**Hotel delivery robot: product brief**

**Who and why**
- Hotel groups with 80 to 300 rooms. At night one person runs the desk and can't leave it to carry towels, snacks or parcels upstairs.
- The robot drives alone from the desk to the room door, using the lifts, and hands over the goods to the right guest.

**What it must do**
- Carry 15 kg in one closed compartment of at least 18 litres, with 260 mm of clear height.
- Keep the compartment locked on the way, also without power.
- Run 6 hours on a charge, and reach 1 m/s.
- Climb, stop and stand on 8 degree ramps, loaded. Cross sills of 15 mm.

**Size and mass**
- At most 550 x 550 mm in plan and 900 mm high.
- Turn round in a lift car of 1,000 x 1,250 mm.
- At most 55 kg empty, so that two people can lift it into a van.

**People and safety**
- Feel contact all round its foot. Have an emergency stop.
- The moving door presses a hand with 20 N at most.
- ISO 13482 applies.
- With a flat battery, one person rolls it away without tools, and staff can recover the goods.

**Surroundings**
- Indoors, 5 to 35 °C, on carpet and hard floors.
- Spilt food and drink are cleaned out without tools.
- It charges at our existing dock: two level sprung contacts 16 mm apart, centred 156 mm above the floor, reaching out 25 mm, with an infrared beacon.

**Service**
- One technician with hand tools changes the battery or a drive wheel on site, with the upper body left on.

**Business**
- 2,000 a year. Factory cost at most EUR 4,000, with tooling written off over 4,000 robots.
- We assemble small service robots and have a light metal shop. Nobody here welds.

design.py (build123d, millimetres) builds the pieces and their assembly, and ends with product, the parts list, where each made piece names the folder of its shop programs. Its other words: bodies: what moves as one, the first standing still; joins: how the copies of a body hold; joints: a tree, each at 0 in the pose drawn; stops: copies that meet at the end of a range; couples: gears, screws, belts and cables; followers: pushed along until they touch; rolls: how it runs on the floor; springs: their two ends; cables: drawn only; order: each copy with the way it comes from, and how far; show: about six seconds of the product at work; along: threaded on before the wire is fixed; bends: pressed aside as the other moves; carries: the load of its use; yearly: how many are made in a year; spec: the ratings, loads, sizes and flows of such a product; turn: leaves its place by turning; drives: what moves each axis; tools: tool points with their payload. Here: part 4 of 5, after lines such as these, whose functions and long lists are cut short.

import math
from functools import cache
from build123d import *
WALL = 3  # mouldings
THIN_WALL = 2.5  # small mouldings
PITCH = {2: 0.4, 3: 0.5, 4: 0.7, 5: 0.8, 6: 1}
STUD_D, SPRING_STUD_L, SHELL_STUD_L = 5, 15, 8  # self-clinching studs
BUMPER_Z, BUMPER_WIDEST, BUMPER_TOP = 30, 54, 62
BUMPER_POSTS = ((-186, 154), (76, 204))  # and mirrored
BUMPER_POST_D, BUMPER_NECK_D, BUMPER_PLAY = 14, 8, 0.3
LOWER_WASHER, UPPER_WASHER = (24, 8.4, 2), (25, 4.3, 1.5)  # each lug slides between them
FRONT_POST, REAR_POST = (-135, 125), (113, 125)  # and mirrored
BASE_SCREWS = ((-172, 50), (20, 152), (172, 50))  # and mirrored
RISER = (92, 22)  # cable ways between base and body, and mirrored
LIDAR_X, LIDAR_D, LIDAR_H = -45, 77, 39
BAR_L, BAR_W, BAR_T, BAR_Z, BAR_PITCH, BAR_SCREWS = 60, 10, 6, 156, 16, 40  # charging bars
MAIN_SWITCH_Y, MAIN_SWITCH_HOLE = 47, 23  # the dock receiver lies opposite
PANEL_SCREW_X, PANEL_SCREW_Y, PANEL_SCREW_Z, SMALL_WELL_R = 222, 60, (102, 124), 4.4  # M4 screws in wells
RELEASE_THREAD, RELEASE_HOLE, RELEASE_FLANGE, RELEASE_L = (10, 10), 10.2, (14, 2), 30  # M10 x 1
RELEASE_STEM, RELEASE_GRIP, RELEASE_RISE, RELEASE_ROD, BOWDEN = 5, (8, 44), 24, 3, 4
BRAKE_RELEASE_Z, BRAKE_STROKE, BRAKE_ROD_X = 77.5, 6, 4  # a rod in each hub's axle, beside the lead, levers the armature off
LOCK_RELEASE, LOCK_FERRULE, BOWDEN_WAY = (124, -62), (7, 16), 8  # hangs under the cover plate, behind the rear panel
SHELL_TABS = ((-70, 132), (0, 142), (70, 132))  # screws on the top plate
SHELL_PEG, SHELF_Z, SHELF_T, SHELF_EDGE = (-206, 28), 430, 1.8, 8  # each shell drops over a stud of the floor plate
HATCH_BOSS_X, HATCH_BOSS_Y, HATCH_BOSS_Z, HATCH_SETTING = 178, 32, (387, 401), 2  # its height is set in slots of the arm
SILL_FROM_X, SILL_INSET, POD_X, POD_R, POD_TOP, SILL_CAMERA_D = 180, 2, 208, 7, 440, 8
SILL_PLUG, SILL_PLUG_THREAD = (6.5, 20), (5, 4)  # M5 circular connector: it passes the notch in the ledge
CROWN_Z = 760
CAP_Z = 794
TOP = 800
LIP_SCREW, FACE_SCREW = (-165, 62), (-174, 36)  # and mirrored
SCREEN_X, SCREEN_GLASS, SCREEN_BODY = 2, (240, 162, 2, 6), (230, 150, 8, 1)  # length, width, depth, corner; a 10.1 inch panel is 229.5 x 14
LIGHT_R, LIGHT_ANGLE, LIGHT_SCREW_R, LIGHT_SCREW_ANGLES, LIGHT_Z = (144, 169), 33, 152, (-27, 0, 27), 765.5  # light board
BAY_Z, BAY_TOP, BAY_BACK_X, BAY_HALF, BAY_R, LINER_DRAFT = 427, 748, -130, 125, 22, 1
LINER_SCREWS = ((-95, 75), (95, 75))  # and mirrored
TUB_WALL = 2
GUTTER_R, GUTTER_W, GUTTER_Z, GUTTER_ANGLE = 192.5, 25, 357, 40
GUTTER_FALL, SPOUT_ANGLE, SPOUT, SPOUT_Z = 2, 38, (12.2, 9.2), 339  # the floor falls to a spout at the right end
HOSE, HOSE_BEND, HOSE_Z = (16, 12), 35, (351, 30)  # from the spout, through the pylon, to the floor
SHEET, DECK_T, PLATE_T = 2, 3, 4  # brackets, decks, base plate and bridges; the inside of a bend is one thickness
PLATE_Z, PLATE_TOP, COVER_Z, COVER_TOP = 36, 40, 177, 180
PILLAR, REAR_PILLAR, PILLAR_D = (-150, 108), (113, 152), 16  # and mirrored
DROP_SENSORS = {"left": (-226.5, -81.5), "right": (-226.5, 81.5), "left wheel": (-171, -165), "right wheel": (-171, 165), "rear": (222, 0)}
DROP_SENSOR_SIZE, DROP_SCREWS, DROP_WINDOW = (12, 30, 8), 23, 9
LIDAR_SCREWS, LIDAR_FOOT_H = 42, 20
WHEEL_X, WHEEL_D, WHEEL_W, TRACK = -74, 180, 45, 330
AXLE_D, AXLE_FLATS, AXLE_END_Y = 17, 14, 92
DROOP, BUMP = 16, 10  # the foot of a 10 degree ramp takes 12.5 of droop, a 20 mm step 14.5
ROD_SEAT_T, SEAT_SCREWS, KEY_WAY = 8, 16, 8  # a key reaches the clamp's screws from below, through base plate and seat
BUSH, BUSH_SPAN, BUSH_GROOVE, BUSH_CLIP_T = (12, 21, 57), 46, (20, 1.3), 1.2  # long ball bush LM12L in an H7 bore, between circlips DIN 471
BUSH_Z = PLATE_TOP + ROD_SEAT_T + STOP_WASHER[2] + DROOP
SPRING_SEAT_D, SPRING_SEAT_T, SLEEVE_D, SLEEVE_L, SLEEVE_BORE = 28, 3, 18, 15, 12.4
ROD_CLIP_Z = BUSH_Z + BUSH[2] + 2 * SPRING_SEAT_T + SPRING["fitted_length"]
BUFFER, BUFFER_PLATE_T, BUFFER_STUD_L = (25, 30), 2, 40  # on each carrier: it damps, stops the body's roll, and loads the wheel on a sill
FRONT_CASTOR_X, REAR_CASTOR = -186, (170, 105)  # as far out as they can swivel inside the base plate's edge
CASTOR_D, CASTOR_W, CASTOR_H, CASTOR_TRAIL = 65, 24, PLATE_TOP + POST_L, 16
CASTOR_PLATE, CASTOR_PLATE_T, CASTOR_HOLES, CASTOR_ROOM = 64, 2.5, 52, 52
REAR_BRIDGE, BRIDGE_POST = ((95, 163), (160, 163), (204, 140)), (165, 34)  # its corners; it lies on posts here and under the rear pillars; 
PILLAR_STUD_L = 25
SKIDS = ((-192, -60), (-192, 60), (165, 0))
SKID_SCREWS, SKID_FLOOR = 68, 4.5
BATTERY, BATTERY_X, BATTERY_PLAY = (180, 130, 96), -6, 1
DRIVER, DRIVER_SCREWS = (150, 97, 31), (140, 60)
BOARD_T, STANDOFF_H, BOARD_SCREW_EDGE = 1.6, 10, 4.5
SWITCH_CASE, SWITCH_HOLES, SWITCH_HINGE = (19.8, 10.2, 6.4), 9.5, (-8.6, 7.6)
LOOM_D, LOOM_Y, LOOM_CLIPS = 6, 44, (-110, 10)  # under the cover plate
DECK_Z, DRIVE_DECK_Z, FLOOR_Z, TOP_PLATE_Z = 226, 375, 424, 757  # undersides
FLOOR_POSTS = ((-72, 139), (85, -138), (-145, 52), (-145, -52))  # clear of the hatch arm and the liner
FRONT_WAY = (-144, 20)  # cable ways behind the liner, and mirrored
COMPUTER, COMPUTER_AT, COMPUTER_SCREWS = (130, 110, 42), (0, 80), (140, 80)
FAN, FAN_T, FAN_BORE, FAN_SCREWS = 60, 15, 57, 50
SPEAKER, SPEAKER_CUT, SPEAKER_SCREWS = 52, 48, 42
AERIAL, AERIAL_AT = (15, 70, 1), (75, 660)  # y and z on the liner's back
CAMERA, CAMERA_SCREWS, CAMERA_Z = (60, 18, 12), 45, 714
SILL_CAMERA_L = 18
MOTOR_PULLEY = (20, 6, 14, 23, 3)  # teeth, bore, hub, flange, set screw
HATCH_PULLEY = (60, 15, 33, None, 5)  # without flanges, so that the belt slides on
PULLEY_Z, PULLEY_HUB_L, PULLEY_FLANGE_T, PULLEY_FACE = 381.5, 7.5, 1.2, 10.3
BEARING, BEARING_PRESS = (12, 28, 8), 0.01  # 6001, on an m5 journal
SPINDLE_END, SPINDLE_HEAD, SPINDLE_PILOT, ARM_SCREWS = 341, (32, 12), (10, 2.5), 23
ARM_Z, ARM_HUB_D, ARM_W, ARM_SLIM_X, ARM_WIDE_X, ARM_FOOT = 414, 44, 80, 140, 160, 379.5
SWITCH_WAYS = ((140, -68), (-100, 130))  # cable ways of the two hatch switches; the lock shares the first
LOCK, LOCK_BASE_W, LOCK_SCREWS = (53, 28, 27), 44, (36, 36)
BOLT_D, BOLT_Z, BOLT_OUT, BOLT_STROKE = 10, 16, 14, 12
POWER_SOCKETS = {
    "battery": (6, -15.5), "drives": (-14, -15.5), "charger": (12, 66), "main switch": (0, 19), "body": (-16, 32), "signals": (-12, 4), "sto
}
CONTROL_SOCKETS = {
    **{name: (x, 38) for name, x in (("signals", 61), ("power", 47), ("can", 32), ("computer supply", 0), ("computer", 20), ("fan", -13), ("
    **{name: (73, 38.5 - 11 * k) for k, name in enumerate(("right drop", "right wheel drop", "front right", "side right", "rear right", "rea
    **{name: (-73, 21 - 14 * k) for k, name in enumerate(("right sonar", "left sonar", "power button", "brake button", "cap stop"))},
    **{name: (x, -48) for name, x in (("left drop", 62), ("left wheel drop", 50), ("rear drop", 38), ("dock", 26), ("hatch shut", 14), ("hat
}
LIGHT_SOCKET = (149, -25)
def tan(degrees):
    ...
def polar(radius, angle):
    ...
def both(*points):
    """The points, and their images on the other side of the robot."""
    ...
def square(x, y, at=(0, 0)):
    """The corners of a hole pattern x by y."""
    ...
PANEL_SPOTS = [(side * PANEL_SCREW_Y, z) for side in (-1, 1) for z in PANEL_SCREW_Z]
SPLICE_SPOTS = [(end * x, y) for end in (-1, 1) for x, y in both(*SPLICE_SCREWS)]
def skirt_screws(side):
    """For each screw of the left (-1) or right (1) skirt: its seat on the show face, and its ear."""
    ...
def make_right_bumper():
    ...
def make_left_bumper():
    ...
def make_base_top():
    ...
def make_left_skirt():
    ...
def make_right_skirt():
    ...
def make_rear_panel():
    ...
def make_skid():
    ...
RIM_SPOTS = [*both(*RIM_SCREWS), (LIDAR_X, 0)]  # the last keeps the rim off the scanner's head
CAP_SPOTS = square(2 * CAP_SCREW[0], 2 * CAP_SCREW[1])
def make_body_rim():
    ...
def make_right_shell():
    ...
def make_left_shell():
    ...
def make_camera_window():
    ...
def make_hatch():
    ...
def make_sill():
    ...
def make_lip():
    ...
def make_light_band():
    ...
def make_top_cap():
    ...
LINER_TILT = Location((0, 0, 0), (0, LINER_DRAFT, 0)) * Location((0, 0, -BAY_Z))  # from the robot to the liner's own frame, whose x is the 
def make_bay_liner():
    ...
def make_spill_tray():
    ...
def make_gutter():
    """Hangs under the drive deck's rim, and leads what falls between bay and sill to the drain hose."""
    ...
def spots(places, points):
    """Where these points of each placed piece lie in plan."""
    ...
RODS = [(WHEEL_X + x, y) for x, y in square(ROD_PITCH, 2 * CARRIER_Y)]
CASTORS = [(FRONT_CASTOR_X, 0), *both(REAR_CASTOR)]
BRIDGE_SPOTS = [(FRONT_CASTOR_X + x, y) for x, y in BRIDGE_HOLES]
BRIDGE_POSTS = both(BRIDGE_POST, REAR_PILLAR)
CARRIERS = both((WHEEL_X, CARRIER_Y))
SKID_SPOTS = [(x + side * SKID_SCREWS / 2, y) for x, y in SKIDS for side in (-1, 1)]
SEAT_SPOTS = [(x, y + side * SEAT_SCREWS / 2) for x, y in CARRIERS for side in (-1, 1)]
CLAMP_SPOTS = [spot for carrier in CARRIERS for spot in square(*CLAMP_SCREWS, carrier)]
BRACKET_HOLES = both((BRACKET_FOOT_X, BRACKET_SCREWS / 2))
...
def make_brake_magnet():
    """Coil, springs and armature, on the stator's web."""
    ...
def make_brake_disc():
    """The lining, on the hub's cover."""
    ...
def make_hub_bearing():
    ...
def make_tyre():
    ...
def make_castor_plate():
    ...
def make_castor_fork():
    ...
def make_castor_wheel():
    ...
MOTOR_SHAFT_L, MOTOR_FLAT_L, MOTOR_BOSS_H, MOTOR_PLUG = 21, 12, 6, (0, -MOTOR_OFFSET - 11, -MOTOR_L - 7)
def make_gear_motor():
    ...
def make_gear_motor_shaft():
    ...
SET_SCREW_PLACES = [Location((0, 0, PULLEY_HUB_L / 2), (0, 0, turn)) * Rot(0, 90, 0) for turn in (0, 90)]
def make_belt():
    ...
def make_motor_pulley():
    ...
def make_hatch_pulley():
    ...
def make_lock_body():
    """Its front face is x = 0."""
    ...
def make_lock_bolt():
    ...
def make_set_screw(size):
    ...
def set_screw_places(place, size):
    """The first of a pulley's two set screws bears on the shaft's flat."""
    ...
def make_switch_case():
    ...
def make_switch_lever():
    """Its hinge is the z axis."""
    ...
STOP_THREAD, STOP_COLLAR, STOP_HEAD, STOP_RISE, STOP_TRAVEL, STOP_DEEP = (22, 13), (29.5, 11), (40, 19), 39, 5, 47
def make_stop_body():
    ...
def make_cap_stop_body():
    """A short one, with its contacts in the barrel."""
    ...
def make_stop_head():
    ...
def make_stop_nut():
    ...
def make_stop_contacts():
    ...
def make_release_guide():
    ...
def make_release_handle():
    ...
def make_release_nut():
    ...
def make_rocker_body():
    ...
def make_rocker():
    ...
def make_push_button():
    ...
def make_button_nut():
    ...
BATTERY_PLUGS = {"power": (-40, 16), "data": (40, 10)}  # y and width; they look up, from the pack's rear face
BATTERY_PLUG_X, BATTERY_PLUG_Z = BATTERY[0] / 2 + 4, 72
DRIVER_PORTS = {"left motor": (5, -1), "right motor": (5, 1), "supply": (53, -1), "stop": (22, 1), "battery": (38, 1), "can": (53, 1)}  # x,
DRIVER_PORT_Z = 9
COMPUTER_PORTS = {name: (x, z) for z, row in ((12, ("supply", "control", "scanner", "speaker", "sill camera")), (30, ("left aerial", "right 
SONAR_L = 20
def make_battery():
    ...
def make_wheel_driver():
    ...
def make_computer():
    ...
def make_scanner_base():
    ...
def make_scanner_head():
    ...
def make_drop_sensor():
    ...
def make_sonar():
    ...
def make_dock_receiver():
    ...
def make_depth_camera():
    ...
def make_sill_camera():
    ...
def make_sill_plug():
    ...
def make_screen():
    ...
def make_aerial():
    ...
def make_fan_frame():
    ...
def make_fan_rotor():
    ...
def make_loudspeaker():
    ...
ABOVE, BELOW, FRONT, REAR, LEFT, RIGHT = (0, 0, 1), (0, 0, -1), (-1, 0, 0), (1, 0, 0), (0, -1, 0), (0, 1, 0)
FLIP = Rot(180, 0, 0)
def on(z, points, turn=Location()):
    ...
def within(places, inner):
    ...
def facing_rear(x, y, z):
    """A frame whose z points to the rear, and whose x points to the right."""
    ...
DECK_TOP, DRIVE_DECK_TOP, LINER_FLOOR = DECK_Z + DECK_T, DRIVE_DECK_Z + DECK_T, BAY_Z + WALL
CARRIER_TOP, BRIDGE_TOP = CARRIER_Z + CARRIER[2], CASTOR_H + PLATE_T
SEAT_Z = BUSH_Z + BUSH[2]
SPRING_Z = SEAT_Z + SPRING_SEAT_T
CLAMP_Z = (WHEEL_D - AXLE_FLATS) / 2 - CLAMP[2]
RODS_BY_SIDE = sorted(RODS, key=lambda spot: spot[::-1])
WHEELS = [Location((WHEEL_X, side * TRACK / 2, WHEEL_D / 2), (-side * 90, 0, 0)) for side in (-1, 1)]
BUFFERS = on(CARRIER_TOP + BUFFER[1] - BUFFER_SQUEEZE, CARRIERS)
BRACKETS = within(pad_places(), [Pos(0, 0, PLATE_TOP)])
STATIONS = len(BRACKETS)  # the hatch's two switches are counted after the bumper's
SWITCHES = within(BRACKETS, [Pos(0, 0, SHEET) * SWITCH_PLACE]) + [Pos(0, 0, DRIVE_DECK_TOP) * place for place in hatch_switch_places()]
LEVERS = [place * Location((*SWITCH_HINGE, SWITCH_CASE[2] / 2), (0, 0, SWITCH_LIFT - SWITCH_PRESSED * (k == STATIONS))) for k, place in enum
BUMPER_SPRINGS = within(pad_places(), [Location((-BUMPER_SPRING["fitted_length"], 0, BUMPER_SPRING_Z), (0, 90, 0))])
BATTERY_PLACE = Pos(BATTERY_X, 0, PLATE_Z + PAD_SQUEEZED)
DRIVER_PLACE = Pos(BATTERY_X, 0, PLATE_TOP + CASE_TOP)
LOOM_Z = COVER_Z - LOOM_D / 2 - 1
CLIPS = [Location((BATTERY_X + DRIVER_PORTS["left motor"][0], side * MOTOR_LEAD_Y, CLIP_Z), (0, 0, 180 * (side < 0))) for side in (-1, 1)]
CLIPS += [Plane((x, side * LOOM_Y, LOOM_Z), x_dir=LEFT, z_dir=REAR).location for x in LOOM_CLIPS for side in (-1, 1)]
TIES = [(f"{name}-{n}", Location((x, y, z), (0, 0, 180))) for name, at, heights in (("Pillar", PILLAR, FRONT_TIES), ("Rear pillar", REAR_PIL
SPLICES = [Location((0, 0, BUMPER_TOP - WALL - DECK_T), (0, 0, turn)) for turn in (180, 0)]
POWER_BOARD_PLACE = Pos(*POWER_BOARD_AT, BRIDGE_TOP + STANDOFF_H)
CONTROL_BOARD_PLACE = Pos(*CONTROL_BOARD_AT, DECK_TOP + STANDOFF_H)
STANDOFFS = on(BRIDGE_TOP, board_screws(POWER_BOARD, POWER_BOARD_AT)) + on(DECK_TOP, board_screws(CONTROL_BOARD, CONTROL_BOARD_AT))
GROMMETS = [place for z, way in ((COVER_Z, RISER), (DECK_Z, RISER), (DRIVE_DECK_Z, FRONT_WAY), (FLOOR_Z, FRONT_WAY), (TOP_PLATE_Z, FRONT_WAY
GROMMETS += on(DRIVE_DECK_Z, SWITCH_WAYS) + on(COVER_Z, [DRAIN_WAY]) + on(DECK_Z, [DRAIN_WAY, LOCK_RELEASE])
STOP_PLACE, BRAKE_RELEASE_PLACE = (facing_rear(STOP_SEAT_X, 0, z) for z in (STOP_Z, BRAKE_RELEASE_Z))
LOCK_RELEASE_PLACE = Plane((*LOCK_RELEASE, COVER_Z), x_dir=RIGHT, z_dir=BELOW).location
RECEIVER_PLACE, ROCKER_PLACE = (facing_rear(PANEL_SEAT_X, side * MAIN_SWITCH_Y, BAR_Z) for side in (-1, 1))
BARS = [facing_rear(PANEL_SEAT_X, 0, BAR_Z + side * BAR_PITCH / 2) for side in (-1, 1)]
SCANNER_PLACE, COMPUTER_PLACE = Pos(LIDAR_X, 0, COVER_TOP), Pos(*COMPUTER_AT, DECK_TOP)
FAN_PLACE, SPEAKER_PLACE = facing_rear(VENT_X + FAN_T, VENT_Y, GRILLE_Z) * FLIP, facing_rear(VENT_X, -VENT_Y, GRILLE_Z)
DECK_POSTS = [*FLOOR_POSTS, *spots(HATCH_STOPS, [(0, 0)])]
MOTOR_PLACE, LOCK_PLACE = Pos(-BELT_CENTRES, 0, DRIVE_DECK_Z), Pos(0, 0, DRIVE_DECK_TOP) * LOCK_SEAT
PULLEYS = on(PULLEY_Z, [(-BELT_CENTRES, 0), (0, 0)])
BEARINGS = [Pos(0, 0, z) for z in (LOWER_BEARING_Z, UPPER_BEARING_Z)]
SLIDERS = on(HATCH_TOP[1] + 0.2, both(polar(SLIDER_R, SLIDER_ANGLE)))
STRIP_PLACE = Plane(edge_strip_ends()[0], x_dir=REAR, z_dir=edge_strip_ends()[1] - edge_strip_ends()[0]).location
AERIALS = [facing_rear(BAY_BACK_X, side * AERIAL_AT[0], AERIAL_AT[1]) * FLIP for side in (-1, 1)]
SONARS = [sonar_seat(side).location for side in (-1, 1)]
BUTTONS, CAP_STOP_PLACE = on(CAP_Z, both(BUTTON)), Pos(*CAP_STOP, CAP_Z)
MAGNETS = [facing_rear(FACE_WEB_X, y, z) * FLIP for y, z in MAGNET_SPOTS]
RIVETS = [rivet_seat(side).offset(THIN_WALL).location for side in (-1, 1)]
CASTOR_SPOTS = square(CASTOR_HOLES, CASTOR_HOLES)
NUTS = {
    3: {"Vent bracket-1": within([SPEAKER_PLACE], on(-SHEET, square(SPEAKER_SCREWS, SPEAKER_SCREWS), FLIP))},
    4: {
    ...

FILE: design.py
# Screws: standard, thread, length, and the place of each. No thread lock goes through ABS or PC, which it cracks.
SCREWS = {
    "Castor screw with thread lock": ("ISO7380", 5, 10, within(on(CASTOR_H - CASTOR_PLATE_T, CASTORS), on(0, CASTOR_SPOTS, FLIP))),
    "Bridge screw with thread lock": ("ISO7380", 6, 12, on(PLATE_TOP + PLATE_T, BRIDGE_SPOTS)),
    "Rod seat screw with thread lock": ("ISO7380", 6, 12, on(PLATE_Z, SEAT_SPOTS, FLIP)),
    "Base plate screw with thread lock": ("ISO7380", 6, 12, on(PLATE_Z, RODS + both(PILLAR) + BRIDGE_POSTS, FLIP)),
    "Cover plate screw with thread lock": ("ISO7380", 6, 12, on(COVER_TOP, RODS + both(PILLAR, REAR_PILLAR))),
    "Skid screw with thread lock": ("ISO7380", 4, 8, on(PLATE_Z - SKID_FLOOR, SKID_SPOTS, FLIP)),
    "Clamp screw with thread lock": ("ISO4762", 6, 20, on(CLAMP_Z, CLAMP_SPOTS, FLIP)),
    "Bumper post screw with thread lock": ("ISO7380", 4, 12, on(PLATE_Z, both(*BUMPER_POSTS), FLIP)),
    "Bumper screw with nylon patch": ("ISO7380", 4, 8, on(BUMPER_TOP + BUMPER_PLAY + UPPER_WASHER[2], both(*BUMPER_POSTS))),
    "Splice screw with nylon patch": ("ISO7380", 3, 6, on(BUMPER_TOP, SPLICE_SPOTS)),
    "Bracket screw with thread lock": ("ISO7380", 4, 8, within(BRACKETS, on(-PLATE_T, BRACKET_HOLES, FLIP))),
    "Switch screw": ("ISO4762", 2, 10, [place for switch, z in zip(SWITCHES, [PLATE_TOP + SHEET] * STATIONS + [DRIVE_DECK_TOP] * 2) for place in on(z + SWITCH_CASE[2], spots([switch], SWITCH_SCREWS))]),
    "Drop sensor screw": ("ISO7380", 3, 6, on(PLATE_TOP + SHEET, DROP_SPOTS)),
    "Charging bar screw": ("ISO7380", 4, 8, within(BARS, on(-THIN_WALL, [(side * BAR_SCREWS / 2, 0) for side in (-1, 1)], FLIP))),
    "Terminal screw": ("ISO7380", 3, 5, within(BARS, [FLIP])),
    "Rear panel screw": ("ISO7380", 4, 8, [facing_rear(PANEL_SCREW_X + THIN_WALL, y, z) for y, z in PANEL_SPOTS]),
    "Battery case screw with thread lock": ("ISO7380", 4, 8, on(PLATE_TOP + SHEET, CASE_SPOTS)),
    "Tray screw with thread lock": ("ISO7380", 4, 8, on(PLATE_Z - DECK_T, TRAY_SPOTS, FLIP)),
    "Driver screw with thread lock": ("ISO7380", 4, 6, within([DRIVER_PLACE], on(SHEET, square(*DRIVER_SCREWS)))),
    "Board screw": ("ISO7380", 3, 6, within(STANDOFFS, [Pos(0, 0, STANDOFF_H + BOARD_T)])),
    "Scanner screw with thread lock": ("ISO7380", 3, 8, on(COVER_Z, square(LIDAR_SCREWS, LIDAR_SCREWS, (LIDAR_X, 0)), FLIP)),
    "Post foot screw with thread lock": ("ISO7380", 6, 12, on(COVER_Z, both(FRONT_POST, REAR_POST), FLIP) + on(DRIVE_DECK_Z, DECK_POSTS, FLIP)),
    "Post head screw with thread lock": ("ISO7380", 6, 12, on(DECK_TOP, both(FRONT_POST, REAR_POST)) + on(BAY_Z, FLOOR_POSTS) + on(BRIDGE_TOP, both(BRIDGE_POST))),
    "Base top screw": ("ISO7380", 5, 8, on(COVER_TOP + WALL, both(*BASE_SCREWS))),
    "Skirt screw": ("ISO7380", 4, 10, [seat.location for side in (-1, 1) for seat, _ in skirt_screws(side)]),
    "Rim screw": ("ISO7380", 5, 8, on(DECK_Z - WALL, RIM_SPOTS, FLIP)),
    "Upright foot screw with thread lock": ("ISO7380", 5, 12, on(DECK_Z, LOWER_UPRIGHTS, FLIP) + on(FLOOR_Z, UPPER_UPRIGHTS, FLIP)),
    "Upright head screw with thread lock": ("ISO7380", 5, 12, on(DRIVE_DECK_TOP, LOWER_UPRIGHTS) + on(CROWN_Z, UPPER_UPRIGHTS)),
    "Computer screw": ("ISO7380", 3, 6, on(DECK_TOP + SHEET, square(*COMPUTER_SCREWS, COMPUTER_AT))),
    "Vent bracket screw": ("ISO7380", 3, 6, on(DECK_TOP + SHEET, VENT_SPOTS)),
    "Fan screw": ("ISO7380", 4, 20, within([FAN_PLACE], on(0, square(FAN_SCREWS, FAN_SCREWS), FLIP))),
    "Loudspeaker screw": ("ISO7380", 3, 6, within([SPEAKER_PLACE], on(SHEET, square(SPEAKER_SCREWS, SPEAKER_SCREWS)))),
    "Housing screw with thread lock": ("ISO7380", 4, 10, on(DRIVE_DECK_TOP, HOUSING_SPOTS)),
    "Gear motor screw with thread lock": ("ISO7380", 3, 6, on(DRIVE_DECK_TOP + 0.5, MOTOR_SPOTS)),  # the gearbox takes 3 mm of screw at most
    "Lock screw with thread lock": ("ISO7380", 3, 6, within([LOCK_PLACE], on(SHEET, LOCK_HOLES))),
    "Gutter screw": ("ISO7380", 3, 6, on(DRIVE_DECK_Z - WALL, GUTTER_SPOTS, FLIP)),
    "Hatch screw": ("TAPPING", 3.5, 13, [facing_rear(HATCH_BOSS_X - DECK_T, y, z) * FLIP for y, z in BOSS_SPOTS]),
    "Arm screw with thread lock": ("ISO7380", 4, 12, on(ARM_Z + DECK_T, ARM_SPOTS)),
    "Liner screw": ("ISO7380", 5, 8, on(LINER_FLOOR, both(*LINER_SCREWS))),
    "Camera screw": ("ISO7380", 3, 6, within(camera_places(), on(-SHEET, [(side * CAMERA_SCREWS / 2, 0) for side in (-1, 1)], FLIP))),
    "Camera bracket screw": ("ISO7380", 3, 6, on(TOP_PLATE_Z - SHEET, both(FACE_SCREW), FLIP)),
    "Shell screw": ("ISO7380", 4, 8, on(CROWN_Z + WALL, both(*SHELL_TABS))),
    "Lip screw": ("ISO7380", 4, 8, on(CROWN_Z + WALL, both(LIP_SCREW))),
    "Light board screw": ("ISO7380", 3, 12, on(LIGHT_Z + BOARD_T, LIGHT_SPOTS)),
    "Cap screw": ("ISO7380", 4, 8, on(CROWN_Z + WALL, CAP_SPOTS)),
}


def placed(piece, places):
    return [place * piece for place in places]


def nuts(d):
    return placed(make_clinch_nut(d), [place for places in NUTS[d].values() for place in places])


def screws(name):
    *size, places = SCREWS[name]
    return placed(make_screw(*size), places)


if __name__ == "__main__":
    assembly = Compound(children=[
        Pos(0, 0, PLATE_Z) * make_base_plate(),  # Base plate-1
        Pos(0, 0, COVER_Z) * make_cover_plate(),  # Cover plate-1
        *placed(make_pillar(), on(PLATE_TOP, both(PILLAR))),  # Pillar
        *placed(make_rear_pillar(), on(BRIDGE_TOP, both(REAR_PILLAR))),  # Rear pillar
        *placed(make_pillar_stud(), on(CASTOR_H + (PLATE_T + PILLAR_STUD_L) / 2, both(REAR_PILLAR))),  # Pillar stud with thread lock
        Pos(FRONT_CASTOR_X, 0, PLATE_TOP) * make_front_bridge(),  # Front bridge-1
        Pos(0, 0, CASTOR_H) * make_rear_bridge(),  # Rear bridge-1
        *placed(make_skid(), on(PLATE_Z, SKIDS)),  # Skid
        *placed(make_castor_plate(), on(CASTOR_H, CASTORS)),  # Castor plate
        *placed(make_castor_fork(), on(CASTOR_H, CASTORS)),  # Castor fork
        *placed(make_castor_wheel(), on(CASTOR_H, CASTORS)),  # Castor wheel
        *placed(make_rod_seat(), on(PLATE_TOP, CARRIERS)),  # Rod seat
        *placed(make_guide_rod(), on(PLATE_TOP, RODS_BY_SIDE)),  # Guide rod
        *placed(make_wheel_carrier(), on(CARRIER_TOP, CARRIERS, FLIP)),  # Wheel carrier
        *placed(make_bush(), on(BUSH_Z, RODS_BY_SIDE)),  # Bush
        *placed(make_bush_circlip(), on(SEAT_Z - (BUSH[2] + BUSH_SPAN) / 2 + BUSH_GROOVE[1], RODS_BY_SIDE, FLIP) + on(CARRIER_TOP, RODS_BY_SIDE)),  # Bush circlip
        *placed(make_buffer_plate(), BUFFERS),  # Buffer plate
        *placed(make_buffer(), BUFFERS),  # Buffer
        *placed(make_buffer_nut(), on(COVER_TOP, CARRIERS)),  # Buffer lock nut
        *placed(make_axle_clamp(), on(CLAMP_Z, CARRIERS)),  # Axle clamp
        *placed(make_stop_washer(), on(PLATE_TOP + ROD_SEAT_T, RODS_BY_SIDE) + on(ROD_CLIP_Z - SPRING_SEAT_T - SLEEVE_L, RODS_BY_SIDE, FLIP)),  # Stop washer
        *placed(make_spring_seat(), on(SEAT_Z, RODS_BY_SIDE) + on(ROD_CLIP_Z, RODS_BY_SIDE, FLIP)),  # Spring seat
        *placed(make_suspension_spring(), on(SPRING_Z, RODS_BY_SIDE)),  # Suspension spring
        *placed(make_motor_stator(), WHEELS),  # Wheel motor stator
        *placed(make_motor_hub(), WHEELS),  # Wheel motor rotor
        *placed(make_brake_magnet(), WHEELS),  # Wheel brake magnet
        *placed(make_brake_disc(), WHEELS),  # Wheel brake disc
        *placed(make_brake_rod(), WHEELS),  # Wheel brake release rod
        *placed(make_hub_bearing(), within(WHEELS, [Pos(0, 0, z) for z in HUB_BEARING_Z])),  # Wheel bearing
        *placed(make_tyre(), WHEELS),  # Tyre
        Location() * make_left_bumper(),  # Left bumper-1
        Location() * make_right_bumper(),  # Right bumper-1
        *placed(make_bumper_splice(), SPLICES),  # Bumper splice
        *placed(make_bumper_post(), on(PLATE_TOP, both(*BUMPER_POSTS))),  # Bumper post
        *placed(tube(*UPPER_WASHER), on(BUMPER_TOP + BUMPER_PLAY, both(*BUMPER_POSTS))),  # Bumper washer
        *placed(tube(*LOWER_WASHER), on(BUMPER_TOP - WALL - LOWER_WASHER[2], both(*BUMPER_POSTS))),  # Lower bumper washer
        *placed(make_bumper_bracket(), BRACKETS),  # Bumper bracket
        *placed(make_bumper_spring(), BUMPER_SPRINGS),  # Bumper spring
        *placed(make_clinch_stud(SPRING_STUD_L), within(BUMPER_SPRINGS, [Pos(0, 0, -SHEET)])),  # Spring guide stud
        *placed(make_switch_case(), SWITCHES),  # Microswitch
        *placed(make_switch_lever(), LEVERS),  # Switch lever
        *placed(make_drop_sensor(), on(PLATE_TOP, DROP_SENSORS.values())),  # Drop sensor
        Location() * make_rear_panel(),  # Rear panel-1
        STOP_PLACE * make_stop_body(),  # Emergency stop body-1
        STOP_PLACE * make_stop_head(),  # Emergency stop button-1
        STOP_PLACE * make_stop_nut(),  # Emergency stop nut-1
        STOP_PLACE * make_stop_contacts(),  # Emergency stop contacts-1
        BRAKE_RELEASE_PLACE * make_release_guide(),  # Brake release guide-1
        BRAKE_RELEASE_PLACE * make_release_handle(),  # Brake release handle-1
        BRAKE_RELEASE_PLACE * Pos(0, 0, -THIN_WALL) * FLIP * make_release_nut(),  # Brake release nut-1
        LOCK_RELEASE_PLACE * make_release_guide(),  # Lock release guide-1
        LOCK_RELEASE_PLACE * make_release_handle(),  # Lock release handle-1
        LOCK_RELEASE_PLACE * Pos(0, 0, -DECK_T) * FLIP * make_release_nut(),  # Lock release nut-1
        ROCKER_PLACE * make_rocker_body(),  # Main switch-1
        ROCKER_PLACE * make_rocker(),  # Main switch rocker-1
        RECEIVER_PLACE * make_dock_receiver(),  # Dock receiver-1
        *placed(make_charging_bar(), BARS),  # Charging bar
        *placed(make_battery_pad(), [Pos(BATTERY_X, 0, PLATE_Z), Pos(BATTERY_X, 0, PLATE_TOP + CASE_TOP - SHEET) * FLIP]),  # Battery pad
        Pos(0, 0, PLATE_Z - DECK_T) * make_battery_tray(),  # Battery tray-1
        BATTERY_PLACE * make_battery(),  # Battery-1
        Pos(BATTERY_X, 0, PLATE_TOP) * make_battery_case(),  # Battery case-1
        DRIVER_PLACE * make_wheel_driver(),  # Wheel driver-1
        POWER_BOARD_PLACE * make_power_board(),  # Power board-1
        *placed(make_standoff(), STANDOFFS),  # Standoff
        *placed(make_grommet(), GROMMETS),  # Grommet
        *placed(make_cable_clip(), CLIPS),  # Cable clip
        *placed(make_cable_tie(), [place for _, place in TIES]),  # Cable tie
        *nuts(3),  # M3 clinch nut
        *nuts(4),  # M4 clinch nut
        *nuts(5),  # M5 clinch nut
        *nuts(6),  # M6 clinch nut
        SCANNER_PLACE * make_scanner_base(),  # Lidar base-1
        SCANNER_PLACE * make_scanner_head(),  # Lidar head-1
        Location() * make_base_top(),  # Base top-1
        Location() * make_left_skirt(),  # Left skirt-1
        Location() * make_right_skirt(),  # Right skirt-1
        *placed(make_post(), on(COVER_TOP, both(FRONT_POST, REAR_POST)) + on(DRIVE_DECK_TOP, DECK_POSTS) + on(PLATE_TOP, BRIDGE_POSTS)),  # Post
        Pos(0, 0, DECK_Z) * make_body_deck(),  # Body deck-1
        Location() * make_body_rim(),  # Body rim-1
        *placed(make_lower_upright(), on(DECK_TOP, LOWER_UPRIGHTS)),  # Lower upright
        COMPUTER_PLACE * make_computer(),  # Computer-1
        CONTROL_BOARD_PLACE * make_control_board(),  # Control board-1
        Pos(0, 0, DECK_TOP) * make_vent_bracket(),  # Vent bracket-1
        FAN_PLACE * make_fan_frame(),  # Fan frame-1
        FAN_PLACE * make_fan_rotor(),  # Fan rotor-1
        SPEAKER_PLACE * make_loudspeaker(),  # Loudspeaker-1
        Pos(0, 0, DRIVE_DECK_Z) * make_drive_deck(),  # Drive deck-1
        Pos(0, 0, DRIVE_DECK_Z) * make_bearing_housing(),  # Bearing housing-1
        *placed(make_outer_ring(), BEARINGS),  # Bearing outer ring
        *placed(make_inner_ring(), BEARINGS),  # Bearing inner ring
        Pos(0, 0, LOWER_BEARING_Z + BEARING[2]) * make_bearing_spacer(),  # Bearing spacer-1
        Pos(0, 0, LOWER_BEARING_Z + BEARING[2]) * make_inner_spacer(),  # Inner spacer-1
        Pos(0, 0, SPINDLE_END) * make_spindle(),  # Spindle-1
        Pos(0, 0, LOWER_BEARING_Z - 1.05) * make_circlip(),  # Circlip-1
        *placed(make_circlip(), on(ROD_CLIP_Z, RODS_BY_SIDE)),  # Circlip
        MOTOR_PLACE * make_gear_motor(),  # Hatch motor-1
        MOTOR_PLACE * make_gear_motor_shaft(),  # Hatch motor shaft-1
        *placed(make_small_washer(), on(DRIVE_DECK_TOP, MOTOR_SPOTS)),  # Gear motor washer
        PULLEYS[0] * make_motor_pulley(),  # Motor pulley-1
        PULLEYS[1] * make_hatch_pulley(),  # Hatch pulley-1
        *placed(make_set_screw(MOTOR_PULLEY), set_screw_places(PULLEYS[0], MOTOR_PULLEY)),  # Motor pulley set screw with thread lock
        *placed(make_set_screw(HATCH_PULLEY), set_screw_places(PULLEYS[1], HATCH_PULLEY)),  # Hatch pulley set screw with thread lock
        Pos(0, 0, PULLEY_Z + PULLEY_HUB_L + PULLEY_FLANGE_T + PULLEY_FACE / 2) * make_belt(),  # Belt-1
        LOCK_PLACE * make_lock_body(),  # Hatch lock-1
        LOCK_PLACE * make_lock_bolt(),  # Hatch lock bolt-1
        Location() * make_gutter(),  # Gutter-1
        Location() * make_drain_hose(),  # Drain hose-1
        Pos(*polar(GUTTER_R, SPOUT_ANGLE), (SPOUT_Z + HOSE_Z[0]) / 2) * make_hose_tie(),  # Hose tie-1
        Pos(0, 0, ARM_Z) * make_hatch_arm(),  # Hatch arm-1
        Location() * make_hatch(),  # Hatch-1
        *placed(make_slider(), SLIDERS),  # Slider
        STRIP_PLACE * make_edge_strip(),  # Edge strip-1
        Pos(0, 0, FLOOR_Z) * make_floor_plate(),  # Floor plate-1
        *placed(make_clinch_stud(SHELL_STUD_L), on(FLOOR_Z, both(SHELL_PEG))),  # Shell stud
        *placed(make_upper_upright(), on(BAY_Z, UPPER_UPRIGHTS)),  # Upper upright
        LINER_TILT.inverse() * make_bay_liner(),  # Bay liner-1
        Pos(0, 0, LINER_FLOOR) * make_spill_tray(),  # Spill tray-1
        Pos(0, 0, LINER_FLOOR + TUB_WALL) * make_bay_mat(),  # Bay mat-1
        *placed(make_aerial(), AERIALS),  # Aerial
        Pos(0, 0, TOP_PLATE_Z) * make_top_plate(),  # Top plate-1
        Location() * make_camera_bracket(),  # Camera bracket-1
        *placed(make_depth_camera(), camera_places()),  # Depth camera
        Location() * make_left_shell(),  # Left shell-1
        Location() * make_right_shell(),  # Right shell-1
        *placed(make_sonar(), SONARS),  # Ultrasonic sensor
        Location() * make_camera_window(),  # Camera window-1
        *placed(make_magnet(), MAGNETS),  # Magnet
        Location() * make_sill(),  # Sill-1
        *placed(make_snap_rivet(), RIVETS),  # Snap rivet
        Pos(POD_X, 0, POD_TOP) * make_sill_camera(),  # Sill camera-1
        Pos(POD_X, 0, POD_TOP - SILL_CAMERA_L) * make_sill_plug(),  # Sill camera plug-1
        Location() * make_lip(),  # Lip-1
        Location() * make_light_band(),  # Light band-1
        Pos(0, 0, LIGHT_Z) * make_light_board(),  # Light board-1
        Location() * make_top_cap(),  # Top cap-1
        *placed(make_push_button(), BUTTONS),  # Push button

        *placed(make_button_nut(), BUTTONS),  # Button nut
        CAP_STOP_PLACE * make_cap_stop_body(),  # Cap stop body-1
        CAP_STOP_PLACE * make_stop_head(),  # Cap stop button-1
        CAP_STOP_PLACE * Pos(0, 0, THIN_WALL - WALL) * make_stop_nut(),  # Cap stop nut-1
        Pos(SCREEN_X, 0, TOP) * make_screen(),  # Touch screen-1
        *screws("Castor screw with thread lock"),  # Castor screw with thread lock
        *screws("Bridge screw with thread lock"),  # Bridge screw with thread lock
        *screws("Rod seat screw with thread lock"),  # Rod seat screw with thread lock
        *screws("Base plate screw with thread lock"),  # Base plate screw with thread lock
        *screws("Cover plate screw with thread lock"),  # Cover plate screw with thread lock
        *screws("Skid screw with thread lock"),  # Skid screw with thread lock
        *screws("Clamp screw with thread lock"),  # Clamp screw with thread lock
        *screws("Bumper post screw with thread lock"),  # Bumper post screw with thread lock
        *screws("Bumper screw with nylon patch"),  # Bumper screw with nylon patch
        *screws("Splice screw with nylon patch"),  # Splice screw with nylon patch
        *screws("Bracket screw with thread lock"),  # Bracket screw with thread lock
        *screws("Switch screw"),  # Switch screw
        *screws("Drop sensor screw"),  # Drop sensor screw
        *screws("Charging bar screw"),  # Charging bar screw
        *screws("Terminal screw"),  # Terminal screw
        *screws("Rear panel screw"),  # Rear panel screw
        *screws("Battery case screw with thread lock"),  # Battery case screw with thread lock
        *screws("Tray screw with thread lock"),  # Tray screw with thread lock
        *screws("Driver screw with thread lock"),  # Driver screw with thread lock
        *screws("Board screw"),  # Board screw
        *screws("Scanner screw with thread lock"),  # Scanner screw with thread lock
        *screws("Post foot screw with thread lock"),  # Post foot screw with thread lock
        *screws("Post head screw with thread lock"),  # Post head screw with thread lock
        *screws("Base top screw"),  # Base top screw
        *screws("Skirt screw"),  # Skirt screw
        *screws("Rim screw"),  # Rim screw
        *screws("Upright foot screw with thread lock"),  # Upright foot screw with thread lock
        *screws("Upright head screw with thread lock"),  # Upright head screw with thread lock
        *screws("Computer screw"),  # Computer screw
        *screws("Vent bracket screw"),  # Vent bracket screw
        *screws("Fan screw"),  # Fan screw
        *screws("Loudspeaker screw"),  # Loudspeaker screw
        *screws("Housing screw with thread lock"),  # Housing screw with thread lock
        *screws("Gear motor screw with thread lock"),  # Gear motor screw with thread lock
        *screws("Lock screw with thread lock"),  # Lock screw with thread lock
        *screws("Gutter screw"),  # Gutter screw
        *screws("Hatch screw"),  # Hatch screw
        *screws("Arm screw with thread lock"),  # Arm screw with thread lock
        *screws("Liner screw"),  # Liner screw
        *screws("Camera screw"),  # Camera screw
        *screws("Camera bracket screw"),  # Camera bracket screw
        *screws("Shell screw"),  # Shell screw
        *screws("Lip screw"),  # Lip screw
        *screws("Light board screw"),  # Light board screw
        *screws("Cap screw"),  # Cap screw
    ])


# ---------------------------------------------------------------- cables


def xyz(vector):
    return [round(value, 3) + 0 for value in vector]


def point(place, x=0, y=0, z=0):
    return xyz((place * Location((x, y, z))).position)


def heading(place, x=0, y=0, z=1):
    return xyz((place * Location((x, y, z))).position - place.position)


BEND = 3.3  # a bend's radius, in diameters
THIN, LEAD, USB = 2.5, 2.2, 4  # diameters of a signal cable, a single 1 mm2 lead, a data cable
RED = "red rubber"


def cable(d, *corners, finish="black rubber"):
    """A cable that runs straight from corner to corner, and rounds each."""
    points = [Vector(corner) for corner in corners]
    ways = [(b - a).normalized() for a, b in zip(points, points[1:])]
    stations = [(points[0], ways[0])]
    for corner, before, after in zip(points[1:], ways, ways[1:]):
        lead = BEND * d * tan(before.get_angle(after) / 2)
        stations += [(corner - before * lead, before), (corner + after * lead, after)]
    return {"d": d, "finish": finish, "through": [["frame", xyz(at), xyz(way)] for at, way in [*stations, (points[-1], ways[-1])]]}


def level(z, *points):
    return [(at[0], at[1], z) for at in points]


def down_to(place, socket, z, shift=0):
    """From height z down into a socket of a board."""
    pad = point(place, socket[0] + shift, socket[1], BOARD_T)
    return [*level(z, pad), pad]


def to_power(name, z, shift=0):
    return down_to(POWER_BOARD_PLACE, POWER_SOCKETS[name], z, shift)


def to_control(name, z):
    return down_to(CONTROL_BOARD_PLACE, CONTROL_SOCKETS[name], z)


def to_computer(name, z):
    """From height z down in front of the computer, and into a port. The lower row's cables hang further out."""
    x, high = COMPUTER_PORTS[name]
    out = point(COMPUTER_PLACE, x, -COMPUTER[1] / 2 - 18 - 10 * (high < COMPUTER[2] / 2), high)
    return [*level(z, out), out, point(COMPUTER_PLACE, x, -COMPUTER[1] / 2 - 1, high)]


def from_driver(name, out=0):
    x, side = DRIVER_PORTS[name]
    return point(DRIVER_PLACE, x, side * (DRIVER[1] / 2 + out), DRIVER_PORT_Z)


def through(way, side, offset, start, end):
    """Up or down a row of bushings, that far off their middle."""
    return [(way[0] + offset[0], side * (way[1] + offset[1]), z) for z in (start, end)]


def from_switch(k):
    return [point(SWITCHES[k], -8, -6.1 - out, SWITCH_CASE[2] / 2) for out in (0, 8.4)]


def from_battery(name, z):
    plug = point(BATTERY_PLACE, BATTERY_PLUG_X, BATTERY_PLUGS[name][0], BATTERY_PLUG_Z)
    return [plug, *level(z, plug)]


def from_drop_sensor(name, z):
    return level(PLATE_TOP + DROP_SENSOR_SIZE[2], DROP_SENSORS[name]) + level(z, DROP_SENSORS[name])


def up_riser(side, lane, z, socket):
    """From height z up one of the six lanes for thin cables in that side's riser, and on to the control board."""
    top = 300 + 3.5 * lane + 1.5 * side
    return [*through(RISER, side, polar(6.5, 100 + 32 * lane), z, top), *to_control(socket, top)]


def motor_lead(side, name):
    """Leaves the hollow axle, sags to take the suspension's travel, and rises through a clip to the driver."""
    out = from_driver(f"{name} motor", MOTOR_LEAD_Y - DRIVER[1] / 2)
    lead = cable(MOTOR_LEAD_D, *level(WHEEL_D / 2, (WHEEL_X - MOTOR_LEAD_D / 2, side * AXLE_END_Y), (WHEEL_X - MOTOR_LEAD_D / 2, out[1])), *level(WHEEL_D / 2 - DROOP - 8, out), out, from_driver(f"{name} motor"))
    stations = lead["through"]
    return {**lead, "through": [[f"{name} carrier", *station[1:]] for station in (stations[0], stations[2])] + stations[-4:]}


def brake_cable(side, name):
    """From the rod in the axle, with a free length for the suspension's travel, under the rear bridge to the handle."""
    x, y, end = WHEEL_X + BRAKE_ROD_X, side * (AXLE_END_Y - 13.5), point(BRAKE_RELEASE_PLACE, side * BOWDEN / 2, 0, -RELEASE_L)
    sheath = cable(BOWDEN, *level(WHEEL_D / 2, (x, side * AXLE_END_Y), (x, y)), *level(BRAKE_RELEASE_Z, (100, y), (135, end[1])), end, finish="grey plastic")
    start, _, *stations = sheath["through"]
    bodies = [f"{name} brake rod", f"{name} carrier", *["frame"] * 4, "brake release"]
    return {**sheath, "through": [[body, *station[1:]] for body, station in zip(bodies, [start, *stations])]}


def lock_cable():
    """From the handle behind the rear panel, up the pylon, to the tail of the lock's bolt."""
    tail = [point(LOCK_PLACE, -LOCK[0] - LOCK_FERRULE[1] - out, 0, BOLT_Z) for out in (16, 0)]
    rise = [point(LOCK_RELEASE_PLACE, z=-RELEASE_L), (*LOCK_RELEASE, 290), *through(SWITCH_WAYS[0], 1, (-5, -1), 350, tail[0][2])]
    return cable(BOWDEN, *rise, *level(tail[0][2], (118, -12), (88, -12)), *tail, finish="grey plastic")


def base_sensor_cables(side, name):
    """Three bumper switches and two drop sensors: tied up the pillars, clipped under the cover plate, and up that side's riser."""
    front, flank, rear = (from_switch(k + (side > 0)) for k in (0, 2, 4))
    low = PLATE_TOP + DROP_SENSOR_SIZE[2] + BEND * THIN + 0.2

    def in_loom(k, *corners):
        shift = Vector(((1, 1, 1), (1, -1, -1), (-1, 1, -1))[k]) * 0.48 * THIN
        return [(x + shift.X, side * (y + shift.Y), z + shift.Z) for x, y, z in corners]

    def front_loom(k, z, socket):
        x, y = PILLAR[0] - (PILLAR_D + LOOM_D) / 2, PILLAR[1]
        return [*in_loom(k, (x, y, z), *level(LOOM_Z, (x, y), (x, LOOM_Y), (58, LOOM_Y)), (72, 38, 163)), *up_riser(side, 2 + k, 163, socket)]

    def rear_loom(k, socket):
        x, y = REAR_PILLAR[0] - (PILLAR_D + LOOM_D) / 2, REAR_PILLAR[1]
        return [*in_loom(k, (x, y, 108), *level(170, (x, y), (x, 70))), *up_riser(side, k, 165, socket)]

    return [
        cable(THIN, *rear, *level(100, rear[1]), *rear_loom(0, f"rear {name}")),
        cable(THIN, *flank, *level(74, flank[1]), *rear_loom(1, f"side {name}")),
        cable(THIN, *front, *level(82, front[1]), *front_loom(0, 84, f"front {name}")),
        cable(THIN, *from_drop_sensor(name, low), *front_loom(1, low + 1.2, f"{name} drop")),
        cable(THIN, *from_drop_sensor(f"{name} wheel", low), (DROP_SENSORS[f"{name} wheel"][0], side * 125, low), *front_loom(2, low + 1.2, f"{name} wheel drop")),
    ]


def body_sensor_cables(side, name, n):
    """Ultrasonic sensor, aerial and push button of that side."""
    sonar = [point(SONARS[n], z=-SONAR_L - out) for out in (0, 12 + 8 * n)]
    aerial = [point(AERIALS[n], 0, 0, AERIAL[2] + out) for out in (0, 9)]
    button, z = point(BUTTONS[n], z=-21), 274 + 4 * n
    return [
        cable(3, *sonar, *level(sonar[1][2], (-165, -62 + 12 * n), (-95, -68 + 12 * n)), *to_control(f"{name} sonar", sonar[1][2])),
        cable(1.4, *aerial, *through(FRONT_WAY, side, (5, 4.5), AERIAL_AT[1], z), *to_computer(f"{name} aerial", z)),
        cable(THIN, button, *through(FRONT_WAY, side, (-1, 5.5), button[2], z + 5), *level(z + 5, (-92, -70 + 8 * n)), *to_control(("brake button", "power button")[n], z + 5)),
    ]


def camera_cable(n, name, offset, z):
    socket, out = (point(camera_places()[n], z=-5 - far) for far in (0, 16))
    return cable(USB, socket, out, *through(FRONT_WAY, 1, offset, out[2], z), *to_computer(name, z))


def hatch_switch_cable(n, name, z, *way):
    tabs = from_switch(STATIONS + n)
    return cable(THIN, *tabs, *level(tabs[1][2], SWITCH_WAYS[n]), *level(z, SWITCH_WAYS[n], *way), *to_control(name, z))


# Supply rails
#   25.6 V   battery, 40 A, on 4 mm2 to the power board; the charging bars feed it 4 A through a diode and a 7.5 A fuse
#   drives   25.6 V, 16 A, 30 A peak: 25 A fuse, contactor, 4 mm2 to the wheel driver's power stage; a diode and a clamp take what the motors give back
#            the stop contact first charges the driver through 100 ohm, and the contactor closes when under 3 V are left across it
#   body     25.6 V, 4 A: 7.5 A fuse, main switch, MOSFET switch, 1 mm2 up the left riser to the control board
#   logic    25.6 V, 1 A: from body, ahead of the contactor and the stop button, to the wheel driver's logic and brake outputs
#   safe     25.6 V, 1 A: from body through both stop buttons, to the wheel driver's stop input and the hatch's bridge
#   12 V     5 A, of which 2.9 are used; converter on the control board: computer (and through it lidar, screen, cameras, loudspeaker), fan, light board
#   5 V      0.5 A from body, and 3.3 V from it, on the control board: sensors, hatch encoder, controller
# Drivers and inputs
#   wheel motors      wheel driver, 15 A a phase, 30 A peak; one lead each with phases, brake, Hall sensors and encoder; CAN to the control board
#   wheel brakes      the wheel driver's two brake outputs, 0.35 A each; springs put them on at a halt and whenever it loses power
#   hatch motor       DRV8871 on the control board, limited to 1 A; six cores with the encoder
#   hatch lock        MOSFET with a 5 V gate driver on the control board, 0.5 A while the hatch moves; without current it is locked
#   stop buttons      two in series, the cap's through the control board and the signal lead
#                     in each, one contact opens the safe rail, which brakes the wheels and leaves the hatch dead; the other drops the contactor a moment later
#   power button      turns the MOSFET switch on through the signal lead; the controller holds it, and lets go when the computer has shut down
#   brake button      control board, which frees the wheel brakes over CAN, also while the stop button is down
#   hand releases     need no current: the handle under the stop button frees both brakes, the one behind the rear panel draws the lock's bolt
#                     before each trip the motors try the brakes, so the robot does not start with the handle out
#   battery           its management board reports charge, current and temperature on CAN, looped through the wheel driver
#   docking           the dock receiver steers it in, and the signal lead reports the voltage on the bars
#   bumper and hatch switches, drop and ultrasonic sensors     inputs of the control board
#   fan, light board  MOSFETs on the control board
# The other plugs and the ring lugs are left out, and so are the 120 mm of spare lead that let battery, rear panel, sill, cap and shells come away
CABLES = [
    cable(7, *from_battery("power", 162), *to_power("battery", 162), finish=RED),
    cable(3, *from_battery("data", from_driver("battery")[2]), *level(from_driver("battery")[2], (88, 78)), from_driver("battery", 29.5), from_driver("battery")),
    cable(7, from_driver("supply"), from_driver("supply", 26), *level(from_driver("supply")[2], (112, -75)), *to_power("drives", from_driver("supply")[2]), finish=RED),
    cable(3, from_driver("stop"), from_driver("stop", 36), *level(from_driver("stop")[2], (96, 84.5)), *to_power("driver stop", from_driver("stop")[2])),
    motor_lead(-1, "left"), motor_lead(1, "right"), brake_cable(-1, "left"), brake_cable(1, "right"), lock_cable(),
    *[cable(3, tab, *level(138 + 2 * side, tab), *to_power("stop button", 138 + 2 * side, 2 * side)) for side in (-1, 1) for tab in [point(STOP_PLACE, 12 * side, 9.8, 7 - STOP_DEEP)]],
    *[cable(LEAD, tab, *level(tab[2], (150, tab[1])), *to_power("main switch", tab[2], -2 * side), finish=RED) for side in (-1, 1) for tab in [point(ROCKER_PLACE, 0, 3.5 * side, -25)]],
    *[cable(LEAD, lug, *level(lug[2], (190, lug[1])), *to_power("charger", lug[2], -2 * side), finish=finish) for side, bar, finish in zip((-1, 1), BARS, ("black rubber", RED)) for lug in [point(bar, z=-SCREW_HEADS["ISO7380"][3][1])]],
    cable(5, *to_power("body", 140)[::-1], *through(RISER, -1, (4, -2.5), 140, 330), *to_control("power", 330)),
    cable(USB, *to_power("signals", 132)[::-1], *through(RISER, -1, (4, 3), 132, 324), *to_control("signals", 324)),
    cable(USB, from_driver("can"), from_driver("can", 16), *level(from_driver("can")[2], (RISER[0] + 3, DRIVER[1] / 2 + 16)), *through(RISER, 1, (4, -2.5), from_driver("can")[2], 326), *to_control("can", 326)),
    cable(USB, point(SCANNER_PLACE, LIDAR_D / 2 + 1.5, 0, 6), *level(COVER_TOP + 6, (30, 0), (84, 58)), *through(RISER, 1, (4, 3), COVER_TOP + 6, 338), *to_computer("scanner", 338)),
    *base_sensor_cables(-1, "left"), *base_sensor_cables(1, "right"),
    cable(THIN, point(RECEIVER_PLACE, z=-SONAR_L), *level(BAR_Z, (150, -MAIN_SWITCH_Y)), *up_riser(-1, 5, BAR_Z, "dock")),
    cable(THIN, *from_drop_sensor("rear", 57), *level(57, (150, 0), (91, 15.6)), *up_riser(1, 5, 57, "rear drop")[1:]),
    cable(USB, *to_control("computer supply", 286)[::-1], *to_computer("supply", 286), finish=RED),
    cable(3, *to_control("computer", 278)[::-1], *to_computer("control", 278)),
    cable(USB, point(MOTOR_PLACE, *MOTOR_PLUG), *level(284, point(MOTOR_PLACE, *MOTOR_PLUG)), *to_control("hatch motor", 284)),
    hatch_switch_cable(0, "hatch shut", 328, (85, -68)), hatch_switch_cable(1, "hatch open", 336, (-40, 20)),
    cable(3, *[point(LOCK_PLACE, -LOCK[0] - out, -8, BOLT_Z + 6) for out in (0, 15)], *through(SWITCH_WAYS[0], 1, (-2, 4), DRIVE_DECK_TOP + BOLT_Z + 6, 334), *to_control("lock", 334)),
    cable(THIN, point(FAN_PLACE, 0, -FAN / 2, FAN_T / 2), *level(351, point(FAN_PLACE, z=FAN_T / 2)), *to_control("fan", 351)),
    cable(3, point(SPEAKER_PLACE, z=-32), point(SPEAKER_PLACE, z=-50), (135, -25, 335), *to_computer("speaker", 335)),
    cable(3, (POD_X, 0, POD_TOP - SILL_CAMERA_L - SILL_PLUG[1]), (POD_X, 0, 350), *to_computer("sill camera", 350)),  # laid before the shells, with its plug hanging out of their notch
    *body_sensor_cables(-1, "left", 0), *body_sensor_cables(1, "right", 1),
    camera_cable(0, "upper camera", (-1, -0.5), 298), camera_cable(1, "lower camera", (-5.2, -2.5), 290),
    cable(USB, (SCREEN_X, 0, TOP - 17), (SCREEN_X, 0, 749), *through(FRONT_WAY, 1, (3, -4), 749, 304), *to_computer("screen", 304)),
    cable(THIN, *down_to(Pos(0, 0, LIGHT_Z), LIGHT_SOCKET, 779)[::-1], *through(FRONT_WAY, -1, (0, -3), 779, 302), *to_control("light", 302)),
    cable(3, point(CAP_STOP_PLACE, *polar(STOP_THREAD[0] / 2 - 1, -40), -19), *through(FRONT_WAY, -1, (-4.5, 0), CAP_Z - 19, 268), (-94, -80, 268), *to_control("cap stop", 268)),
]


# ---------------------------------------------------------------- product


def copies(name, *numbers):
    return [f"{name}-{number}" for number in numbers]


def first(name, count):
    return copies(name, *range(1, count + 1))


def every(name):
    return first(name, len(SCREWS[name][3]))


def made(material, finish, **more):
    return {"material": material, "finish": finish, **more}


def bought(name, material, finish, grams, **more):
    return {"bought": name, "material": material, "finish": finish, "grams": grams, **more}


def thread(d, start, end, male=False, pitch=None):
    return {"male": male, "d": d, "pitch": pitch or PITCH[d], "from": list(start), "to": list(end)}


def pulley_threads(size):
    return [thread(size[4], point(way, z=size[1] / 2), point(way, z=size[2] / 2)) for way in SET_SCREW_PLACES]


def put(pieces, way=ABOVE, travel=300, **more):
    return {"put": [pieces] if isinstance(pieces, str) else pieces, "from": list(way), "travel": travel, **more}


def drive_in(name, *numbers, travel=40):
    """The step that drives these screws, which point the same way; all of that name if none are numbered."""
    places = SCREWS[name][3]
    return put(copies(name, *numbers) if numbers else every(name), heading(places[(numbers or (1,))[0] - 1]), travel)


NUT_COPIES = [(f"M{d} clinch nut-{n}", *nut) for d, sheets in NUTS.items() for n, nut in enumerate(((sheet, place) for sheet, places in sheets.items() for place in places), 1)]


def clinch(sheet):
    """The steps that press a sheet's nuts in, a face at a time."""
    faces = {}
    for name, holder, place in NUT_COPIES:
        if holder == sheet:
            faces.setdefault(tuple(heading(place)), []).append(name)
    return [put(names, way, 110 if sheet == "Battery case-1" else 40) for way, names in faces.items()]


def group(name, start, *steps):
    return {"group": name, "steps": [{"put": [start] if isinstance(start, str) else start}, *steps]}


def hinge(name, on_body, moves, at, axis, **more):
    return {"name": name, "type": "hinge", "on": on_body, "moves": moves, "at": list(at), "axis": list(axis), **more}


def slide(name, moves, at, axis, low, high, **more):
    return {"name": name, "type": "slide", "on": "frame", "moves": moves, "at": list(at), "axis": list(axis), "range": [low, high], **more}


STEEL, STRIP_STEEL, STRONG_STEEL, ALUMINIUM, TURNED_STEEL = "mild steel S235", "steel DC01", "structural steel S355", "aluminium 6061-T6", "free-cutting steel 11SMnPb30"
WHITE, BLACK = "#e9e8e8 plastic", "#141416 plastic"
MADE = {
    **{name: made(STEEL, "zinc steel") for name in ("Cover plate", "Battery tray", "Battery case", "Bumper splice", "Body deck", "Drive deck", "Floor plate", "Vent bracket", "Camera bracket", "Hatch arm", "Base plate")},
    **{name: made(STRONG_STEEL, "zinc steel") for name in ("Front bridge", "Rear bridge", "Axle clamp")},
    **{name: made(TURNED_STEEL, "zinc steel") for name in ("Pillar", "Rear pillar", "Bumper post")},
    **{name: made(ALUMINIUM, "aluminium") for name in ("Post", "Rod seat", "Wheel carrier", "Bearing housing", "Bearing spacer", "Inner spacer")},
    **{name: made("aluminium 6063-T6", "aluminium") for name in ("Lower upright", "Upper upright")},
    **{name: made("ABS", WHITE) for name in ("Base top", "Left skirt", "Right skirt", "Body rim", "Left shell", "Right shell")},
    **{name: made("PC-ABS", BLACK) for name in ("Lip", "Top cap")},
    **{name: made("spring steel", "steel") for name in ("Suspension spring", "Bumper spring")},
    **{name: made("rubber EPDM", "black rubber") for name in ("Stop washer", "Bay mat", "Edge strip")},
    **{name: made("FR4", "green") for name in ("Power board", "Control board", "Light board")},
    "Bumper bracket": made(STRIP_STEEL, "zinc steel"),
    "Top plate": made(STEEL, "black paint"),  # its rim shows over the hatch
    "Skid": made("acetal (POM)", "grey plastic"),
    "Spill tray": made("PP", "grey plastic"),
    "Gutter": made("PP", "black plastic"),
    "Spring seat": made("acetal (POM)", "white plastic"),
    "Slider": made("acetal (POM)", "white plastic", set=True),
    "Guide rod": made("hardened shaft steel", "steel"),
    "Spindle": made(TURNED_STEEL, "blackened steel"),
    **{name: made("ABS", "#6f7072 plastic") for name in ("Left bumper", "Right bumper")},
    "Rear panel": made("ABS V0", "#2a2a2d plastic"),
    "Sill": made("ABS", "#3a3b3e plastic"),
    "Hatch": made("PC", "#5f86a3 plastic"),
    "Light band": made("PC", "#1596f5 plastic"),
    "Camera window": made("PC", "#0c0c10 plastic"),  # passes infrared
    "Bay liner": made("ABS", "light grey plastic"),
    "Battery pad": made("foam", "black foam"),
    "Charging bar": made("brass C360", "nickel"),
}

HUB_MOTOR = "brushless hub motor 24 V 200 W, 5 N m, 15 N m peak, 180 mm solid tyre, Hall sensors, 1024-line encoder and spring-applied brake 8 N m, 24 V 8 W, with cable release"
CASTOR = "swivel castor, top plate 64 x 64, 65 x 24 polyurethane, 16 mm trail, 60 kg"
MICROSWITCH = "sealed roller lever microswitch 20 x 10 x 6.4, IP67, 3 A 250 V, 2 mm overtravel"
RUBBER_BUFFER = "adjustable rubber buffer 25 x 30, 40 Shore A, one stud M6 x 40 with hexagon socket, 35 N/mm"
SOLENOID_BOLT = "solenoid bolt lock 24 V 12 W, locked without current, bolt 10 mm, stroke 12, holds 1000 N, with cable release"
RELEASES = {
    "Brake release": "latching T-handle pull with two Bowden cables, M10 x 1 panel mount, 200 N",
    "Lock release": "latching T-handle pull with one Bowden cable, M10 x 1 panel mount, 200 N",
}
STOP = "mushroom emergency stop, 22 mm hole, 40 mm head, twist release, 2 NC contacts 6 A"
SHORT_STOP = "short mushroom emergency stop, 22 mm hole, 25 mm deep, 40 mm head, twist release, 2 NC contacts 3 A, with lead"
ROCKER = "snap-in rocker switch, round, 23 mm hole, 16 A"
PUSH_BUTTON = "stainless push button with nut, 12 mm thread, momentary, 2 A"
LIDAR = "2D lidar scanner 12 V 3 W, 10 Hz, 25 m, with motor and encoder"
GEAR_MOTOR = "gear motor 37 mm, 24 V, 100 rpm, 0.35 N m, encoder"
AXIAL_FAN = "axial fan 60 x 60 x 15, 12 V 1.6 W, 28 m3/h"
BOUGHT = {
    "Wheel motor stator": bought(HUB_MOTOR, "steel", "steel", 1550),
    "Wheel motor rotor": bought(HUB_MOTOR, "aluminium", "black paint", 1150),
    "Wheel brake magnet": bought(HUB_MOTOR, "steel", "blackened steel", 440),
    "Wheel brake disc": bought(HUB_MOTOR, "steel", "steel", 90),
    "Wheel brake release rod": bought(HUB_MOTOR, "steel", "steel", 4),
    "Wheel bearing": bought(HUB_MOTOR, "steel", "steel", 39),
    "Tyre": bought(HUB_MOTOR, "rubber", "black rubber", 400),
    "Castor plate": bought(CASTOR, "zinc steel", "zinc steel", 110),
    "Castor fork": bought(CASTOR, "zinc steel", "blackened steel", 115),
    "Castor wheel": bought(CASTOR, "polyurethane", "#1c1c1e plastic", 70),
    "Bush": bought("linear ball bush 12 x 21 x 57, long, 657 N", "bearing steel", "ground steel", 80),
    "Bush circlip": bought("shaft circlip DIN 471 21 x 1.2, groove 20 x 1.3", "spring steel", "blackened steel", 1.4),
    "Buffer plate": bought(RUBBER_BUFFER, "zinc steel", "zinc steel", 16, threads=[thread(6, (0, 0, 0), (0, 0, BUFFER_STUD_L), True)]),
    "Buffer": bought(RUBBER_BUFFER, "rubber NR", "black rubber", 16, flexible=True),
    "Buffer lock nut": {"bought": "ISO4032 M6"},
    **{f"{name} {part}": piece for name, unit in RELEASES.items() for part, piece in (
        ("guide", bought(unit, "zinc steel", "zinc steel", 12, threads=[thread(RELEASE_THREAD[0], (0, 0, 0), (0, 0, -RELEASE_THREAD[1]), True, 1)])),
        ("handle", bought(unit, "steel", "yellow paint", 30)),
        ("nut", bought(unit, "zinc steel", "zinc steel", 1.6, threads=[thread(RELEASE_THREAD[0], (0, 0, 0), (0, 0, 3), False, 1)])),
    )},
    "Drain hose": bought("silicone hose 12 x 2, 370 long", "silicone", "light grey rubber", 40),
    "Hose tie": bought("cable tie 3.6 x 140, nylon, 180 N", "pa6", "black plastic", 0.3, flexible=True),
    "Cable tie": bought("cable tie 3.6 x 140, nylon, 180 N", "pa6", "black plastic", 0.4, flexible=True),
    "Pillar stud with thread lock": {"bought": f"ISO4026 M6x{PILLAR_STUD_L}"},
    "Hatch lock": bought(SOLENOID_BOLT, "steel", "zinc steel", 190),
    "Hatch lock bolt": bought(SOLENOID_BOLT, "steel", "steel", 26),
    "Dock receiver": bought("infrared dock beacon receiver 5 V, 38 kHz, snap-in for an 18 mm hole", "PC", "#0c0c10 plastic", 6),
    "Bumper washer": bought("penny washer M4, 25 x 1.5, zinc steel", "steel", "zinc steel", 5.6),
    "Lower bumper washer": bought("large or penny washer ISO7093 M8, 24 x 2, zinc steel", "mild steel", "zinc steel", 6.2),
    "Gear motor washer": {"bought": "ISO7089 M3"},
    **{f"M{d} clinch nut": {"bought": f"CLINCH M{d}"} for d in NUTS},
    "Spring guide stud": {"bought": f"STUD M{STUD_D}x{SPRING_STUD_L}"},
    "Shell stud": {"bought": f"STUD M{STUD_D}x{SHELL_STUD_L}"},
